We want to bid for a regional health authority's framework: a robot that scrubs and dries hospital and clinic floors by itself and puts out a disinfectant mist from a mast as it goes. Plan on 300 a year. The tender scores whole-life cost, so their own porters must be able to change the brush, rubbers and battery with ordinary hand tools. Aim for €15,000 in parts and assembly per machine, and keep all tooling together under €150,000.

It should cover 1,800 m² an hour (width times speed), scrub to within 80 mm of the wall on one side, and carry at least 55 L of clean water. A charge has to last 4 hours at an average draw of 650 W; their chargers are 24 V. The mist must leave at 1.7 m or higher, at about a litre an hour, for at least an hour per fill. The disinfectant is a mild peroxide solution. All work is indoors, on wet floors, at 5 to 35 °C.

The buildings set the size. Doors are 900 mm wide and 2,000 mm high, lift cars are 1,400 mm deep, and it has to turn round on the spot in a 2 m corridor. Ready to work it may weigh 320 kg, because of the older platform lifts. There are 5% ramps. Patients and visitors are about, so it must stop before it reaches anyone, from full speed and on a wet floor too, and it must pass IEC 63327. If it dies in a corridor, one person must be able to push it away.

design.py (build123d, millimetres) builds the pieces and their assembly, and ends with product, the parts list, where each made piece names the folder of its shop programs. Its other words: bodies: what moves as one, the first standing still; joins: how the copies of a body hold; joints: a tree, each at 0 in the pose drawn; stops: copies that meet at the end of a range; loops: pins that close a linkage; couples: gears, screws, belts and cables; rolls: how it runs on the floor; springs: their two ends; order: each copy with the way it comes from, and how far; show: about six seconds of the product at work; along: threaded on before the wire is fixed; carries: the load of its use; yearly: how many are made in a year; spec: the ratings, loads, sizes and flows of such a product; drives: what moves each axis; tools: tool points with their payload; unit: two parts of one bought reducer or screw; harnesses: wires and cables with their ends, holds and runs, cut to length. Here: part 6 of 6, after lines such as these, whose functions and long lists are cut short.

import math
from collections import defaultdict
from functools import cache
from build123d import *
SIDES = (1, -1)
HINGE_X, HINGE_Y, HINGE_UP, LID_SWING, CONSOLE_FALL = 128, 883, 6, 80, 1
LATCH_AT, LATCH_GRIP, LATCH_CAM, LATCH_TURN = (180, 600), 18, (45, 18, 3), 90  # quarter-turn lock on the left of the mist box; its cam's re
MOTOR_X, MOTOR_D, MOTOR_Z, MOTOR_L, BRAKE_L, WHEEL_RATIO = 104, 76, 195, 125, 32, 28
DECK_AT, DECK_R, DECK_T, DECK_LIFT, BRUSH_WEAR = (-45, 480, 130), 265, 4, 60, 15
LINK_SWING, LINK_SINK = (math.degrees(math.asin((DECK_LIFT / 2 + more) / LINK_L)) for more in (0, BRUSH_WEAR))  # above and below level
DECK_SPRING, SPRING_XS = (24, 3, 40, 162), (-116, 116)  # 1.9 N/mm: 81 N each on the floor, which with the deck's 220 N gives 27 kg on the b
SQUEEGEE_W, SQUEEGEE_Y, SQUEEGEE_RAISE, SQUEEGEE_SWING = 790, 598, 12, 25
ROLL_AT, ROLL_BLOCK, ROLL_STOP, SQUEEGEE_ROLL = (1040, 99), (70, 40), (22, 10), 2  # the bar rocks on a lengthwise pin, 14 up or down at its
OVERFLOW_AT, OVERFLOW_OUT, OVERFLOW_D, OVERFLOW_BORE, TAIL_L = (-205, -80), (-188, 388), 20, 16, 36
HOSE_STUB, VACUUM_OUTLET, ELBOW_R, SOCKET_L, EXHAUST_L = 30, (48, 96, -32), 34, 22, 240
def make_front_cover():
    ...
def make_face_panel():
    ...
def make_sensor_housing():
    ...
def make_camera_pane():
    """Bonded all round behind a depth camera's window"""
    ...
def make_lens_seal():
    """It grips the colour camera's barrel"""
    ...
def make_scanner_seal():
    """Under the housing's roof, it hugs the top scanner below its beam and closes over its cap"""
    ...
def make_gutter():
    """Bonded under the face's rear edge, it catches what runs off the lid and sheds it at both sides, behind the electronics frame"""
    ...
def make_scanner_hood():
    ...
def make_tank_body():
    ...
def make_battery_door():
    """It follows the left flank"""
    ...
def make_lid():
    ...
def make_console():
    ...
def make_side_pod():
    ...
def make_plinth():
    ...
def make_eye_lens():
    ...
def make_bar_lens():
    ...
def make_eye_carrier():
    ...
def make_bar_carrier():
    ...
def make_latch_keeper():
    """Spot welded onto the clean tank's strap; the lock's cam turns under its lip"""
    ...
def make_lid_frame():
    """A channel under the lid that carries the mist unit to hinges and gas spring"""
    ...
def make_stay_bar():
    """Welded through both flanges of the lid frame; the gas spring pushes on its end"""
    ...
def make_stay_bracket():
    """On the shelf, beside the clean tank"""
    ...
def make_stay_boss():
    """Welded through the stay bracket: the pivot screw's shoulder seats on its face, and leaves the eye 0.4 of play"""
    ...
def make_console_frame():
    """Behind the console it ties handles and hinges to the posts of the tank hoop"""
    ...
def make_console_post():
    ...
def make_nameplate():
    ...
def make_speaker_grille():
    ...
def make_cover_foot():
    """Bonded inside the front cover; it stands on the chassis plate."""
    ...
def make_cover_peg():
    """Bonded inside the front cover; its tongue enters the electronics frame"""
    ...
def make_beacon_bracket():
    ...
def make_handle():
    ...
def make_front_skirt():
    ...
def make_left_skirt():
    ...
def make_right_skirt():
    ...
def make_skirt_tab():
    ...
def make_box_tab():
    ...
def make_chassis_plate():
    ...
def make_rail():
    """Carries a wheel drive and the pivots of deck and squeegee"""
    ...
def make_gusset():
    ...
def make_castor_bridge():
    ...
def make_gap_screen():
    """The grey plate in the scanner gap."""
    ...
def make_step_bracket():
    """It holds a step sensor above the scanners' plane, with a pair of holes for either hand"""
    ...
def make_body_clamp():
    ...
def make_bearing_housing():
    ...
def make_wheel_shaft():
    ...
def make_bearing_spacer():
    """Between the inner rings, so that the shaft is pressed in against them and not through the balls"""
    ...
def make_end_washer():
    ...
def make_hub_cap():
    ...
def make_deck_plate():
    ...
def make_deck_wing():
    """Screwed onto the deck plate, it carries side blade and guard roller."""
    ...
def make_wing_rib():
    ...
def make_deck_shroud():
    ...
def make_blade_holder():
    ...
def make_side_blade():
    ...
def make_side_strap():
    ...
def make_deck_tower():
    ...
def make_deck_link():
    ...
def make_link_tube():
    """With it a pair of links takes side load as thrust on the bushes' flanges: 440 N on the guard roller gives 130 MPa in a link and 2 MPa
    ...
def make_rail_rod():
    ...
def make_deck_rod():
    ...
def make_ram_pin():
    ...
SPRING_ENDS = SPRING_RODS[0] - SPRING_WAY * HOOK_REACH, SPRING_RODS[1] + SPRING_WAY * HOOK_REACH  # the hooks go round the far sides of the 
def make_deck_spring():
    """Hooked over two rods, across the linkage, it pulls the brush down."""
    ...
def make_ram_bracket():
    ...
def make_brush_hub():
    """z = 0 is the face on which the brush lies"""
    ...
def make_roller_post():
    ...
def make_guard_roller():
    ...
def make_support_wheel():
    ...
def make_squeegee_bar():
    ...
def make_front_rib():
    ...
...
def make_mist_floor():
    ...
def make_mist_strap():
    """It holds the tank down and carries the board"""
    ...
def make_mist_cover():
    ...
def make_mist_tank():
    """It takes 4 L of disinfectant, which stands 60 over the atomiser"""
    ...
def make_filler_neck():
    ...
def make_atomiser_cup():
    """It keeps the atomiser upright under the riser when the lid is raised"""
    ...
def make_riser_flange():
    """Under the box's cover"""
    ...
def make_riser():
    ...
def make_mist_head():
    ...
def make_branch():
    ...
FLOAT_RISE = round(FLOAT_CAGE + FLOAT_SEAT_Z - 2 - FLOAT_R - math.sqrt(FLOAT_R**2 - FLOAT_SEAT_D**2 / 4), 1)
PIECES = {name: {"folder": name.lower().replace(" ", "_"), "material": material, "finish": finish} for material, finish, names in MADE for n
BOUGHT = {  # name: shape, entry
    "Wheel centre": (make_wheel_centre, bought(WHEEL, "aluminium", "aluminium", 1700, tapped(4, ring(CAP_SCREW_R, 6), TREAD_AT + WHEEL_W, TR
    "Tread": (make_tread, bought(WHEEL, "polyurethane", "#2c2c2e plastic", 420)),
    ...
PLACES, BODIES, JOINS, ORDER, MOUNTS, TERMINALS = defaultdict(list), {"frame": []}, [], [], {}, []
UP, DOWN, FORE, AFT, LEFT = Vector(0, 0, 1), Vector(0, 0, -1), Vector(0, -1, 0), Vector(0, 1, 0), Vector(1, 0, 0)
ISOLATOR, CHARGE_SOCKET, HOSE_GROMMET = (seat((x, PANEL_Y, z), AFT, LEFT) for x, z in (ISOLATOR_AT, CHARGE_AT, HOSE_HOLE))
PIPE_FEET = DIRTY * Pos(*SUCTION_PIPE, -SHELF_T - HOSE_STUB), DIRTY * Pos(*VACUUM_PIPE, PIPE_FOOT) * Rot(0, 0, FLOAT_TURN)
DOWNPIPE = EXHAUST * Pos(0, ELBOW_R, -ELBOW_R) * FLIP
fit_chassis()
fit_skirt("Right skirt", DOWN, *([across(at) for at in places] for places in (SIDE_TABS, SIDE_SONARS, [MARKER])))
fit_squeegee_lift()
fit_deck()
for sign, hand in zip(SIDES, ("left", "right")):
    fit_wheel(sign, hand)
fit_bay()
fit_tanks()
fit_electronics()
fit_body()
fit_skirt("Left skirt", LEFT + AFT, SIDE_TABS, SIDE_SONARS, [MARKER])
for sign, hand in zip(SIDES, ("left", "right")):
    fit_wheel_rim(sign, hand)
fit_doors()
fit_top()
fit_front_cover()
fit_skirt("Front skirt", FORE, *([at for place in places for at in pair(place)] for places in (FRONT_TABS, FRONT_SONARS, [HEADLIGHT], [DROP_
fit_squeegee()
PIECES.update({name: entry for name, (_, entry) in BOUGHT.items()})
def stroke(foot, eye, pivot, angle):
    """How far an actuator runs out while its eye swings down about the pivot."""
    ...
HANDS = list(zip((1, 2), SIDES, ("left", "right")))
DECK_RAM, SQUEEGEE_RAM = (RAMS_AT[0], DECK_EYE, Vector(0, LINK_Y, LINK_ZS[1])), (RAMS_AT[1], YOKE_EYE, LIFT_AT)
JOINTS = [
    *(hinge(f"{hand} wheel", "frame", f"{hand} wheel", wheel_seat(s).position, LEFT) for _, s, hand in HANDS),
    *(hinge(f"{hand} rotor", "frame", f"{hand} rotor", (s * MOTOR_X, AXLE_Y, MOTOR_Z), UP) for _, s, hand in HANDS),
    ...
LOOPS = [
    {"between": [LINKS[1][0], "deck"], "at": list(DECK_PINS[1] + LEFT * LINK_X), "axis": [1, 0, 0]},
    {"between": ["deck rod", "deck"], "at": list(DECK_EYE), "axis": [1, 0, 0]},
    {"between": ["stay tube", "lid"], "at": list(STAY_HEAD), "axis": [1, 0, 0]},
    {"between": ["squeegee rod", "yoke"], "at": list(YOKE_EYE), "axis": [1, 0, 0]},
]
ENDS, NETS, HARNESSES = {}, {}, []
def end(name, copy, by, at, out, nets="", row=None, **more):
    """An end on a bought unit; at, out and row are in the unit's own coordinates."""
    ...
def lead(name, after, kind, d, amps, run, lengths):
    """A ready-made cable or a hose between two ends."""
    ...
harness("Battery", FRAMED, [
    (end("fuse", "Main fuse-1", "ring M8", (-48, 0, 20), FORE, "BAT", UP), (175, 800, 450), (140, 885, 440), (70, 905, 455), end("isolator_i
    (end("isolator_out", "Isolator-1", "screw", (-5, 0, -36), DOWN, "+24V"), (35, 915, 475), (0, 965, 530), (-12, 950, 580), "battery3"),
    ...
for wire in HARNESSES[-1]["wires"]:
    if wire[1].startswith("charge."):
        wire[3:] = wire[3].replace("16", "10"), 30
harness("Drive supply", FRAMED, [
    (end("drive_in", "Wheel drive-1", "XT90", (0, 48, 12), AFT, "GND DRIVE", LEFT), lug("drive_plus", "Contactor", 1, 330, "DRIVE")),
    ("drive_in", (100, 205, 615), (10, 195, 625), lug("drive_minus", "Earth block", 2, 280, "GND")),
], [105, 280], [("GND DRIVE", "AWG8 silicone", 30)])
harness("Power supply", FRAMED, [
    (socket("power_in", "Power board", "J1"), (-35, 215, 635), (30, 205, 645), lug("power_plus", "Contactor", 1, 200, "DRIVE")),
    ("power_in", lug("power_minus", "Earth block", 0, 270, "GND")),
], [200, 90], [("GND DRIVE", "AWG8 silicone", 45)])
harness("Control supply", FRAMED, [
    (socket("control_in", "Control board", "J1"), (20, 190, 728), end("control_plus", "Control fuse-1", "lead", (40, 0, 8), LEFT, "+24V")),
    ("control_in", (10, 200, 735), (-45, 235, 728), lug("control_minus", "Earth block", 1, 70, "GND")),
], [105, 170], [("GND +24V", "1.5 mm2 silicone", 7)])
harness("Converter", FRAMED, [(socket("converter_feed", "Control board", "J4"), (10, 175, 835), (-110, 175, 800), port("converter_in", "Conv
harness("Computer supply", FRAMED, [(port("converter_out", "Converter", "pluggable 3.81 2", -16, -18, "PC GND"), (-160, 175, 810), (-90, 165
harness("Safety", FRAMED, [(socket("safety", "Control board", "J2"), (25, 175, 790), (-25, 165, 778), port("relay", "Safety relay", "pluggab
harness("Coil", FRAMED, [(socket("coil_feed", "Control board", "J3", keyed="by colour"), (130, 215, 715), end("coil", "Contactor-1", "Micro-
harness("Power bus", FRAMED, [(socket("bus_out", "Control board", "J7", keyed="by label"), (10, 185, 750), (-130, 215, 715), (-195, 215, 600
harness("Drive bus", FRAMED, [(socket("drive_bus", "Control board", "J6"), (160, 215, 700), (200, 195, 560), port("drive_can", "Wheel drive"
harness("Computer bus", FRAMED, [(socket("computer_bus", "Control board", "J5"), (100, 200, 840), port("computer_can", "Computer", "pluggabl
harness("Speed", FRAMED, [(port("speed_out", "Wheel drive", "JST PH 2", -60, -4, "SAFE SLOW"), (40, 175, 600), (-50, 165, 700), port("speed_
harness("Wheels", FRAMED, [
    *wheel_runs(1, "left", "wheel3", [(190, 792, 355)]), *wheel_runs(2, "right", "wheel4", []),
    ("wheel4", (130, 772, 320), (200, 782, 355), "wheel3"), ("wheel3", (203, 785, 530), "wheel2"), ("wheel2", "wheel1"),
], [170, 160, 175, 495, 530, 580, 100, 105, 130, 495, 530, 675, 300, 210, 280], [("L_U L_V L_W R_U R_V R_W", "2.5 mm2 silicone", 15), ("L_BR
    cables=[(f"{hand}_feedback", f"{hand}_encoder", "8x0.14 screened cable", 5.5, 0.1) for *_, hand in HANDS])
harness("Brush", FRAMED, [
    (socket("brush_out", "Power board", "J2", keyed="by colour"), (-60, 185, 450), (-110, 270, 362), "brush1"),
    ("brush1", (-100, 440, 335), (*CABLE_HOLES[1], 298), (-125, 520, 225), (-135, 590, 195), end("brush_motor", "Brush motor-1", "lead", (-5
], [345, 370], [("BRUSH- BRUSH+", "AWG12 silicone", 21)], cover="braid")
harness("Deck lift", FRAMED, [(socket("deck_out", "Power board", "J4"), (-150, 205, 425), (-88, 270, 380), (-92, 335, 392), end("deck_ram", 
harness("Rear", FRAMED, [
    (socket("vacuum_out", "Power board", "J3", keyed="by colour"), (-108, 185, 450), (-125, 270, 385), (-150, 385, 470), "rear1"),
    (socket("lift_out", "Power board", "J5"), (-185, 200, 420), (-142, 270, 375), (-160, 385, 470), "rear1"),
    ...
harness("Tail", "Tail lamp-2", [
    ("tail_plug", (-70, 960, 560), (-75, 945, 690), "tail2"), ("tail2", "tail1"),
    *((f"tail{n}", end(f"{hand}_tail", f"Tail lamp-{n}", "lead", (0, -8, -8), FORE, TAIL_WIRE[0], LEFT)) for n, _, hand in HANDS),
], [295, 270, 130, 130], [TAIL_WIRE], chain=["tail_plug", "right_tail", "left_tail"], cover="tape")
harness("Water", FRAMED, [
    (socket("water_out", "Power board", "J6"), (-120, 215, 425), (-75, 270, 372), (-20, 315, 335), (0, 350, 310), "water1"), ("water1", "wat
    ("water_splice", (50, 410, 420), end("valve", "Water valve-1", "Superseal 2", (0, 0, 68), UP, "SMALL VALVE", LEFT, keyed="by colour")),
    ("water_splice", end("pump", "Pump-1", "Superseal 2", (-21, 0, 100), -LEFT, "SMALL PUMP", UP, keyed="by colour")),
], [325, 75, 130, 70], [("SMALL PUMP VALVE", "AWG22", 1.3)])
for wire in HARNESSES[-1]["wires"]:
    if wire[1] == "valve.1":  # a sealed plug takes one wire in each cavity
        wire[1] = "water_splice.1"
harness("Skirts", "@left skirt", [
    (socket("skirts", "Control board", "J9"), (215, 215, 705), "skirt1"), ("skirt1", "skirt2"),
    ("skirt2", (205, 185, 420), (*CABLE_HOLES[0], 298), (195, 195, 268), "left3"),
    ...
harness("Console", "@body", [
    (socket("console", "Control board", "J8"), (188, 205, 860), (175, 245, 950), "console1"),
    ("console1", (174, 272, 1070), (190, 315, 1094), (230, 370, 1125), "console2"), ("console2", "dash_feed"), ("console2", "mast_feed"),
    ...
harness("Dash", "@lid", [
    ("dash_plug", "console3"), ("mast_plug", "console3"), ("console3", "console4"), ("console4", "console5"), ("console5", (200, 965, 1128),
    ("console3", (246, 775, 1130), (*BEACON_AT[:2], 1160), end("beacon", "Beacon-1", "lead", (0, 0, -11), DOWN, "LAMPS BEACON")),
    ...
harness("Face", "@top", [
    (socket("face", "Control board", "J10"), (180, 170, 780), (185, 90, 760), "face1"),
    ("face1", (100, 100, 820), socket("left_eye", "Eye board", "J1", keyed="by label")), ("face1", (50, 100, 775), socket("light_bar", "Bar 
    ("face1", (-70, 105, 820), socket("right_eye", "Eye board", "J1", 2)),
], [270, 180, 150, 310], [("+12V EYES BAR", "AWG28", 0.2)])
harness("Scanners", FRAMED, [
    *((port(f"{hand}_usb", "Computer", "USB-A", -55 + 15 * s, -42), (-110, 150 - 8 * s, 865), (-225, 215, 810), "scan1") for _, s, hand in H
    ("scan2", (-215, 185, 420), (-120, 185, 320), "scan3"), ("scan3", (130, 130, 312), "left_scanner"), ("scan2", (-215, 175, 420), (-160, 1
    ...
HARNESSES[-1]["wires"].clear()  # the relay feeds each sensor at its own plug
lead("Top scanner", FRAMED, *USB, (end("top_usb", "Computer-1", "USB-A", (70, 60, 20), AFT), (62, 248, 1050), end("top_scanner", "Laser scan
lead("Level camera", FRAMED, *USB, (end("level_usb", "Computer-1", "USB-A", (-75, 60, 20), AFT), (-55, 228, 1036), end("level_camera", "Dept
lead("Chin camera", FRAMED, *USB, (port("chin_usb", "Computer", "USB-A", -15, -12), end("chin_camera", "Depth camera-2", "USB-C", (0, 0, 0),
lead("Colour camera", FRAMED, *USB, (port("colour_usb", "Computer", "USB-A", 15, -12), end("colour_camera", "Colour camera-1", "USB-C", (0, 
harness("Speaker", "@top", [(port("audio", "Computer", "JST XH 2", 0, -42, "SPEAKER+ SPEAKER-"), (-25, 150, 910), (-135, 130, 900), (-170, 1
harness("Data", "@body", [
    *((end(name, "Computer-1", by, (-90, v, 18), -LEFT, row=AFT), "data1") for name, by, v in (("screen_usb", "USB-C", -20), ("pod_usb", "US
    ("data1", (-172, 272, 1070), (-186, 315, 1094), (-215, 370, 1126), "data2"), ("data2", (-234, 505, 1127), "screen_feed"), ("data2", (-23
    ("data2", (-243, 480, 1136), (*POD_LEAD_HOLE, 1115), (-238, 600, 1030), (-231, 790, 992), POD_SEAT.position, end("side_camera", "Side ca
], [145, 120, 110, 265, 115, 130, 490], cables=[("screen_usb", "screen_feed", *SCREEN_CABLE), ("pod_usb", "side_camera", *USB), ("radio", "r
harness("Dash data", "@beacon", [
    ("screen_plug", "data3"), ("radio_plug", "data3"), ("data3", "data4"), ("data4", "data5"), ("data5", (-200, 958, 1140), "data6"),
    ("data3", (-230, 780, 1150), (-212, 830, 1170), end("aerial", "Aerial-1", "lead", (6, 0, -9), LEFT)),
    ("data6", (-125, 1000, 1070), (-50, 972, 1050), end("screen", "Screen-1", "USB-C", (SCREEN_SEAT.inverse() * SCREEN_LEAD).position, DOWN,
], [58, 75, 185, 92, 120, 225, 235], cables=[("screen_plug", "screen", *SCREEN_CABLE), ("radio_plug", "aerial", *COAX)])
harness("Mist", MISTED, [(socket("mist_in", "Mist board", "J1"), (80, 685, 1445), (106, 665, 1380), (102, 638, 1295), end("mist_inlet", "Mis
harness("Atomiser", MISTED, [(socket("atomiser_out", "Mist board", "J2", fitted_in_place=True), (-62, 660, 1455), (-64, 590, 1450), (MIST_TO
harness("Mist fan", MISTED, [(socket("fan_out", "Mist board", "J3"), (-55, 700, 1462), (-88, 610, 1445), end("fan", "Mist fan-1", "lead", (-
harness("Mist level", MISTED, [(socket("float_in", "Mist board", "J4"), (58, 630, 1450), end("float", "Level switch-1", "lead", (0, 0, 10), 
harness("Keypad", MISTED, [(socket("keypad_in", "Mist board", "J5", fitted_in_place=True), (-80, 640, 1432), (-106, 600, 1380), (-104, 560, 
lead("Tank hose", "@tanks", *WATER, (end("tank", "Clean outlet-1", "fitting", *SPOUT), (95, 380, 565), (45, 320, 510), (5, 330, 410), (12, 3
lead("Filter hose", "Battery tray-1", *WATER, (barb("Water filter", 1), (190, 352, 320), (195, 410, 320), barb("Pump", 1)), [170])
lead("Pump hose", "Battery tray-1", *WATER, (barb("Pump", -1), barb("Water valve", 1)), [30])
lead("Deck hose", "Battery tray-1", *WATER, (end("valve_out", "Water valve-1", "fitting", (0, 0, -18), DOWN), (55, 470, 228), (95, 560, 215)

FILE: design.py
lead("Overflow", "@tanks", "black corrugated hose, bore 20", 24, 0,
     (end("tray", "Overflow tail-1", "fitting", (0, 0, TAIL_L), UP), (-206, 420, 860), (-206, 392, 600), end("overflow", "Overflow outlet-1", "fitting", (0, 0, TAIL_L), UP)), [800])
# The suction hose is clamped to its standpipe before the service panel is threaded over it
lead("Suction", "Battery door-1", "black corrugated hose, bore 35, with cuffs for 40 mm pipe", 42, 0, (end("standpipe", "Standpipe-1", "fitting", (0, 0, 0), DOWN), (-52, 860, 440), HOSE_GROMMET.position, (5, 1095, 330), end("spigot", "Suction spigot-1", "fitting", (0, 0, SPIGOT_L), UP, after="@squeegee")), [600])


def copies(name, make):
    shape = make()
    return [place * shape for place in PLACES[name]]


def stock(name):
    return copies(name, BOUGHT[name][0])


if __name__ == "__main__":
    assembly = Compound(children=[
        *copies("Tank body", make_tank_body),  # Tank body
        *copies("Clean tank", make_clean_tank),  # Clean tank
        *copies("Recovery tank", make_recovery_tank),  # Recovery tank
        *copies("Standpipe", make_standpipe),  # Standpipe

        *copies("Exhaust pipe", make_exhaust_pipe),  # Exhaust pipe
        *copies("Mist tank", make_mist_tank),  # Mist tank
        *copies("Filler neck", make_filler_neck),  # Filler neck
        *copies("Atomiser cup", make_atomiser_cup),  # Atomiser cup
        *copies("Lid", make_lid),  # Lid
        *copies("Console", make_console),  # Console
        *copies("Battery door", make_battery_door),  # Battery door
        *copies("Plinth", make_plinth),  # Plinth
        *copies("Side pod", make_side_pod),  # Side pod
        *copies("Beacon bracket", make_beacon_bracket),  # Beacon bracket
        *copies("Front cover", make_front_cover),  # Front cover
        *copies("Face panel", make_face_panel),  # Face panel
        *copies("Sensor housing", make_sensor_housing),  # Sensor housing
        *copies("Scanner hood", make_scanner_hood),  # Scanner hood
        *copies("Speaker grille", make_speaker_grille),  # Speaker grille
        *copies("Cover foot", make_cover_foot),  # Cover foot
        *copies("Cover peg", make_cover_peg),  # Cover peg
        *copies("Eye carrier", make_eye_carrier),  # Eye carrier
        *copies("Bar carrier", make_bar_carrier),  # Bar carrier
        *copies("Mist cover", make_mist_cover),  # Mist cover
        *copies("Eye lens", make_eye_lens),  # Eye lens
        *copies("Bar lens", make_bar_lens),  # Bar lens
        *copies("Hatch", make_hatch),  # Hatch
        *copies("Riser", make_riser),  # Riser
        *copies("Mist head", make_mist_head),  # Mist head
        *copies("Branch", make_branch),  # Branch
        *copies("Guard roller", make_guard_roller),  # Guard roller
        *copies("Support wheel", make_support_wheel),  # Support wheel
        *copies("Side blade", make_side_blade),  # Side blade
        *copies("Front blade", make_front_blade),  # Front blade
        *copies("Rear blade", make_rear_blade),  # Rear blade
        *copies("Hatch gasket", make_hatch_gasket),  # Hatch gasket
        *copies("Lens seal", make_lens_seal),  # Lens seal
        *copies("Scanner seal", make_scanner_seal),  # Scanner seal
        *copies("Camera pane", make_camera_pane),  # Camera pane
        *copies("Gutter", make_gutter),  # Gutter
        *copies("Spill tray", make_spill_tray),  # Spill tray
        *copies("Mist pad", make_mist_pad),  # Mist pad
        *copies("Step bracket", make_step_bracket),  # Step bracket
        *copies("Link tube", make_link_tube),  # Link tube
        *copies("Stay boss", make_stay_boss),  # Stay boss
        *copies("Latch keeper", make_latch_keeper),  # Latch keeper
        *copies("Pitch shim", make_pitch_shim),  # Pitch shim
        *copies("End seal", make_end_seal),  # End seal
        *copies("Battery pad", make_battery_pad),  # Battery pad
        *copies("Tank pad", make_tank_pad),  # Tank pad
        *copies("Rail rod", make_rail_rod),  # Rail rod
        *copies("Deck rod", make_deck_rod),  # Deck rod
        *copies("Ram pin", make_ram_pin),  # Ram pin
        *copies("Front skirt", make_front_skirt),  # Front skirt
        *copies("Left skirt", make_left_skirt),  # Left skirt
        *copies("Right skirt", make_right_skirt),  # Right skirt
        *copies("Skirt tab", make_skirt_tab),  # Skirt tab
        *copies("Gap screen", make_gap_screen),  # Gap screen
        *copies("Service panel", make_service_panel),  # Service panel
        *copies("Body clamp", make_body_clamp),  # Body clamp
        *copies("Battery tray", make_battery_tray),  # Battery tray
        *copies("Battery strap", make_battery_strap),  # Battery strap
        *copies("Electronics frame", make_electronics_frame),  # Electronics frame
        *copies("Camera bracket", make_camera_bracket),  # Camera bracket
        *copies("Chassis plate", make_chassis_plate),  # Chassis plate
        *copies("Tank shelf", make_tank_shelf),  # Tank shelf
        *copies("Ram bracket", make_ram_bracket),  # Ram bracket
        *copies("Rail", make_rail),  # Rail
        *copies("Gusset", make_gusset),  # Gusset
        *copies("Castor bridge", make_castor_bridge),  # Castor bridge
        *copies("Deck plate", make_deck_plate),  # Deck plate
        *copies("Deck wing", make_deck_wing),  # Deck wing
        *copies("Wing rib", make_wing_rib),  # Wing rib
        *copies("Deck shroud", make_deck_shroud),  # Deck shroud
        *copies("Blade holder", make_blade_holder),  # Blade holder
        *copies("Deck tower", make_deck_tower),  # Deck tower
        *copies("Roller post", make_roller_post),  # Roller post
        *copies("Deck link", make_deck_link),  # Deck link
        *copies("Yoke tube", make_yoke_tube),  # Yoke tube
        *copies("Yoke cheek", make_yoke_cheek),  # Yoke cheek
        *copies("Swing block", make_swing_block),  # Swing block
        *copies("Squeegee arm", make_squeegee_arm),  # Squeegee arm
        *copies("Pitch lug", make_pitch_lug),  # Pitch lug
        *copies("Roll lug", make_roll_lug),  # Roll lug
        *copies("Squeegee carrier", make_squeegee_carrier),  # Squeegee carrier
        *copies("Side strap", make_side_strap),  # Side strap
        *copies("Handle", make_handle),  # Handle
        *copies("Tank hoop", make_tank_hoop),  # Tank hoop
        *copies("Console post", make_console_post),  # Console post
        *copies("Console frame", make_console_frame),  # Console frame
        *copies("Swing pin", make_swing_pin),  # Swing pin
        *copies("End washer", make_end_washer),  # End washer
        *copies("Front strap", make_front_strap),  # Front strap
        *copies("Rear strap", make_rear_strap),  # Rear strap
        *copies("Deck spring", make_deck_spring),  # Deck spring
        *copies("Centring spring", make_centring_spring),  # Centring spring
        *copies("Riser flange", make_riser_flange),  # Riser flange
        *copies("Lid frame", make_lid_frame),  # Lid frame
        *copies("Stay bar", make_stay_bar),  # Stay bar
        *copies("Stay bracket", make_stay_bracket),  # Stay bracket
        *copies("Tank strap", make_tank_strap),  # Tank strap
        *copies("Mist strap", make_mist_strap),  # Mist strap
        *copies("Mist shell", make_mist_shell),  # Mist shell
        *copies("Mist band", make_mist_band),  # Mist band
        *copies("Mist floor", make_mist_floor),  # Mist floor
        *copies("Box tab", make_box_tab),  # Box tab
        *copies("Wheel shaft", make_wheel_shaft),  # Wheel shaft
        *copies("Bearing spacer", make_bearing_spacer),  # Bearing spacer
        *copies("Bearing housing", make_bearing_housing),  # Bearing housing
        *copies("Brush hub", make_brush_hub),  # Brush hub
        *copies("Roll block", make_roll_block),  # Roll block
        *copies("Suction spigot", make_suction_spigot),  # Suction spigot
        *copies("Squeegee bar", make_squeegee_bar),  # Squeegee bar
        *copies("Front rib", make_front_rib),  # Front rib
        *copies("Rear rib", make_rear_rib),  # Rear rib
        *copies("Wheel lug", make_wheel_lug),  # Wheel lug
        *copies("Nameplate", make_nameplate),  # Nameplate
        *copies("Hub cap", make_hub_cap),  # Hub cap
        *copies("Control board", make_control_board),  # Control board
        *copies("Power board", make_power_board),  # Power board
        *copies("Mist board", make_mist_board),  # Mist board
        *copies("Eye board", make_eye_board),  # Eye board
        *copies("Bar board", make_bar_board),  # Bar board
        *stock("Wheel centre"),  # Wheel centre
        *stock("Tread"),  # Tread
        *stock("Reducer"),  # Reducer
        *stock("Reducer sleeve"),  # Reducer sleeve
        *stock("Reducer pinion"),  # Reducer pinion
        *stock("Wheel motor"),  # Wheel motor
        *stock("Wheel rotor"),  # Wheel rotor
        *stock("Wheel brake"),  # Wheel brake
        *stock("Brake cam"),  # Brake cam
        *stock("Wheel encoder"),  # Wheel encoder
        *stock("Bearing inner"),  # Bearing inner
        *stock("Bearing outer"),  # Bearing outer
        *stock("Shaft seal"),  # Shaft seal
        *stock("Circlip"),  # Circlip
        *stock("Wheel key"),  # Wheel key
        *stock("Brush key"),  # Brush key
        *stock("Castor plate"),  # Castor plate
        *stock("Castor fork"),  # Castor fork
        *stock("Castor wheels"),  # Castor wheels
        *stock("Brush motor"),  # Brush motor
        *stock("Brush shaft"),  # Brush shaft
        *stock("Brush block"),  # Brush block
        *stock("Bristles"),  # Bristles
        *stock("Actuator"),  # Actuator
        *stock("Actuator rod"),  # Actuator rod
        *stock("Bush"),  # Bush
        *stock("Swing bush"),  # Swing bush
        *stock("Swing clip"),  # Swing clip
        *stock("Ball plunger"),  # Ball plunger
        *stock("Spring anchor"),  # Spring anchor
        *stock("Brake lever"),  # Brake lever
        *stock("Wing knob"),  # Wing knob
        *stock("Strap stud"),  # Strap stud
        *stock("E clip"),  # E clip
        *stock("Lid buffer"),  # Lid buffer
        *stock("Latch housing"),  # Latch housing
        *stock("Latch barrel"),  # Latch barrel
        *stock("Latch cam"),  # Latch cam
        *stock("Lid switch"),  # Lid switch
        *stock("Lid magnet"),  # Lid magnet
        *stock("Terminal cap M8"),  # Terminal cap M8
        *stock("Terminal cap M6"),  # Terminal cap M6
        *stock("Step sensor"),  # Step sensor
        *stock("Rubber mount"),  # Rubber mount
        *stock("Star knob"),  # Star knob
        *stock("Thumb screw"),  # Thumb screw
        *stock("Roller screw"),  # Roller screw
        *stock("Drive lug"),  # Drive lug
        *stock("Castor bolt"),  # Castor bolt
        *stock("Clamp bolt"),  # Clamp bolt
        *stock("Stay screw"),  # Stay screw
        *stock("Stay tube"),  # Stay tube
        *stock("Stay rod"),  # Stay rod
        *stock("Weld nut M4"),  # Weld nut M4
        *stock("Weld nut M6"),  # Weld nut M6
        *stock("Clinch nut"),  # Clinch nut
        *stock("Nut M10"),  # Nut M10
        *stock("Nut M5"),  # Nut M5
        *stock("Nut M8"),  # Nut M8
        *stock("Nut M6"),  # Nut M6
        *stock("Panel nut"),  # Panel nut
        *stock("Thin nut"),  # Thin nut
        *stock("Insert M6"),  # Insert M6
        *stock("Insert M4"),  # Insert M4
        *stock("Cheek washer"),  # Cheek washer
        *stock("Post washer"),  # Post washer
        *stock("Insert M3"),  # Insert M3
        *stock("Tank insert"),  # Tank insert
        *stock("Standoff"),  # Standoff
        *stock("Tapping screw"),  # Tapping screw
        *stock("Battery"),  # Battery
        *stock("Main fuse"),  # Main fuse
        *stock("Control fuse"),  # Control fuse
        *stock("Isolator"),  # Isolator
        *stock("Charge socket"),  # Charge socket
        *stock("Stop button"),  # Stop button
        *stock("Key switch"),  # Key switch
        *stock("Screen"),  # Screen
        *stock("Aerial"),  # Aerial
        *stock("Beacon"),  # Beacon
        *stock("Computer"),  # Computer
        *stock("Safety relay"),  # Safety relay
        *stock("Converter"),  # Converter
        *stock("Wheel drive"),  # Wheel drive
        *stock("Contactor"),  # Contactor
        *stock("Earth block"),  # Earth block
        *stock("Laser scanner"),  # Laser scanner
        *stock("Depth camera"),  # Depth camera
        *stock("Colour camera"),  # Colour camera
        *stock("Side camera"),  # Side camera
        *stock("Ultrasonic sensor"),  # Ultrasonic sensor
        *stock("Drop sensor"),  # Drop sensor
        *stock("Lamp"),  # Lamp
        *stock("Tail lamp"),  # Tail lamp
        *stock("Speaker"),  # Speaker
        *stock("Bumper"),  # Bumper
        *stock("Hinge base"),  # Hinge base
        *stock("Hinge leaf"),  # Hinge leaf
        *stock("Vacuum motor"),  # Vacuum motor
        *stock("Exhaust elbow"),  # Exhaust elbow
        *stock("Exhaust clamp"),  # Exhaust clamp
        *stock("Exhaust grommet"),  # Exhaust grommet
        *stock("Muffler"),  # Muffler
        *stock("Strainer"),  # Strainer
        *stock("Float valve"),  # Float valve
        *stock("Float ball"),  # Float ball
        *stock("Clean outlet"),  # Clean outlet
        *stock("Drain outlet"),  # Drain outlet
        *stock("Overflow tail"),  # Overflow tail
        *stock("Overflow outlet"),  # Overflow outlet
        *stock("Demister"),  # Demister
        *stock("Inlet seal"),  # Inlet seal
        *stock("Drain clamp"),  # Drain clamp
        *stock("Hose nipple"),  # Hose nipple
        *stock("Filler cap"),  # Filler cap
        *stock("Filler plug"),  # Filler plug
        *stock("Hole plug"),  # Hole plug
        *stock("Level sensor"),  # Level sensor
        *stock("Level switch"),  # Level switch
        *stock("Water filter"),  # Water filter
        *stock("Pump"),  # Pump
        *stock("Water valve"),  # Water valve
        *stock("Drain hose"),  # Drain hose
        *stock("Drain plug"),  # Drain plug
        *stock("Hose clip"),  # Hose clip
        *stock("Grommet"),  # Grommet
        *stock("Hose grommet"),  # Hose grommet
        *stock("Lead grommet"),  # Lead grommet
        *stock("Mist socket"),  # Mist socket
        *stock("Tie mount"),  # Tie mount
        *stock("Tie saddle"),  # Tie saddle
        *stock("Foam tape"),  # Foam tape
        *stock("Push mount"),  # Push mount
        *stock("Riser ring"),  # Riser ring
        *stock("Edge guard"),  # Edge guard
        *stock("Atomiser"),  # Atomiser
        *stock("Mist display"),  # Mist display
        *stock("Mist fan"),  # Mist fan
        *stock("Button screw M4x6"),  # Button screw M4x6
        *stock("Screw M5x8"),  # Screw M5x8
        *stock("Screw M8x12"),  # Screw M8x12
        *stock("Screw M8x20"),  # Screw M8x20
        *stock("Screw M6x10"),  # Screw M6x10
        *stock("Button screw M5x10"),  # Button screw M5x10
        *stock("Screw M5x10"),  # Screw M5x10
        *stock("Screw M8x16"),  # Screw M8x16
        *stock("Screw M5x16"),  # Screw M5x16
        *stock("Screw M8x30"),  # Screw M8x30
        *stock("Screw M4x8"),  # Screw M4x8
        *stock("Screw M6x12"),  # Screw M6x12
        *stock("Button screw M6x12"),  # Button screw M6x12
        *stock("Screw M3x6"),  # Screw M3x6
        *stock("Screw M6x8"),  # Screw M6x8
        *stock("Button screw M6x10"),  # Button screw M6x10
        *stock("Button screw M4x10"),  # Button screw M4x10
        *stock("Screw M6x16"),  # Screw M6x16
        *stock("Screw M3x30"),  # Screw M3x30
        *stock("Screw M3x8"),  # Screw M3x8
        *stock("Screw M3x10"),  # Screw M3x10
        *stock("Screw M3x16"),  # Screw M3x16
        *stock("Button screw M5x8"),  # Button screw M5x8
        *stock("Button screw M5x12"),  # Button screw M5x12
        *stock("Button screw M5x16"),  # Button screw M5x16
        *stock("Button screw M8x20"),  # Button screw M8x20
        *stock("Button screw M4x12"),  # Button screw M4x12
    ])

LOWERED = {"deck lift": stroke(*DECK_RAM, 2 * LINK_SWING), "squeegee lift": stroke(*SQUEEGEE_RAM, SQUEEGEE_RAISE)}
PIPE_MOUTHS = [list(at.position) for at in (PIPE_FEET[0] * Pos(0, 0, 5), DOWNPIPE * Pos(0, 0, EXHAUST_L - 5))]
product = {
    "name": "Autonomous scrubber-dryer with disinfectant mast",
    "yearly": 300,
    "pieces": PIECES,
    "bodies": BODIES,
    "joins": JOINS,
    "joints": JOINTS,
    "loops": LOOPS,
    "stops": [
        {"joint": "lid", "at": 0, "between": ["Lid frame-1", "Lid buffer-1"]},
        {"joint": "lid", "at": LID_SWING, "between": ["Stay rod-1", "Stay tube-1"]},
        *({"joint": "squeegee swing", "at": s * SQUEEGEE_SWING, "between": ["Squeegee arm-1", "Screw M8x12-1"]} for s in SIDES),
        *({"joint": "squeegee rock", "at": s * SQUEEGEE_ROLL, "between": ["Roll lug-1", "Screw M8x12-2"]} for s in SIDES),
    ],
    "couples": [{"follows": f"{hand} rotor", "drive": f"{hand} wheel", "ratio": s * WHEEL_RATIO, "between": [f"Reducer pinion-{n}", f"Reducer sleeve-{n}"], "unit": True} for n, s, hand in HANDS],
    "springs": [
        *({"copy": f"Deck spring-{n}", "from": ["frame", list(SPRING_ENDS[0] + LEFT * x)], "to": ["deck", list(SPRING_ENDS[1] + LEFT * x)]} for n, x in enumerate(SPRING_XS, 1)),
        *({"copy": f"Centring spring-{n}", "from": ["arm", list(at.position)], "to": ["frame", list((at * Pos(0, 0, CENTRING_L)).position)]} for n, at in enumerate(PLACES["Centring spring"], 1)),
    ],
    "rolls": {"along": [0, -1, 0], "wheels": [["left wheel", "Tread-1"], ["right wheel", "Tread-2"], ["castor wheels", "Castor wheels-1"]]},
    "drives": [
        *({"joint": f"{hand} wheel", "by": [f"Wheel motor-{n}", f"Wheel rotor-{n}"], "rated": 22, "peak": 45, "speed": 630, "brake": True} for n, _, hand in HANDS),  # 1.1 m/s
        {"joint": "brush", "by": ["Brush motor-1", "Brush shaft-1"], "rated": 22, "peak": 45, "speed": 1080},
        {"joint": "squeegee lift", "by": ["Actuator-1", "Actuator rod-1"], "rated": 1000, "peak": 1000, "speed": 15},
        {"joint": "deck lift", "by": ["Actuator-2", "Actuator rod-2"], "rated": 1000, "peak": 1000, "speed": 15},
    ],
    "tools": [{"on": "Brush block-1", "at": [DECK_AT[0], DECK_AT[1], DECK_LIFT], "payload_kg": 0}],  # its payload is the water, which the shelf carries
    "carries": [{"on": ["Tank shelf-1"], "newtons": 1180}],  # both tanks full
    "harnesses": HARNESSES,
    "order": ORDER,
    "show": [
        {"move": {"lid latch": LATCH_TURN}, "seconds": 0.5},
        {"light": True, "seconds": 0.5},
        {"move": LOWERED, "seconds": 1.5},
        {"move": {"roll": 500, "brush": 1440, "squeegee swing": 14}, "seconds": 1.5, "steady": True},
        {"move": {"roll": 1000, "brush": 2880, "squeegee swing": -14}, "seconds": 1.5, "steady": True},
        {"move": {"deck lift": 0, "squeegee lift": 0, "squeegee swing": 0}, "seconds": 1.5},
    ],
    "spec": {
        "grams": 184000,
        # On a polished floor the power board throttles vacuum (225 W) and brush (210); travel takes 70, computer, sensors and lamps 70, mist 63, dosing 12.
        # With vacuum and brush at their rating it is 1250 W, for 2.3 hours; a ramp adds 600 W for seconds.
        "volts": 24, "watts": 650, "run_hours": 4,
        "flows": [{"of": "air", "bar": 0.12, "in": PIPE_MOUTHS[0], "out": PIPE_MOUTHS[1], "open": {"float": 0}, "shut": {"float": FLOAT_RISE}}],  # through recovery tank and vacuum motor, and out under the chassis
    },
}
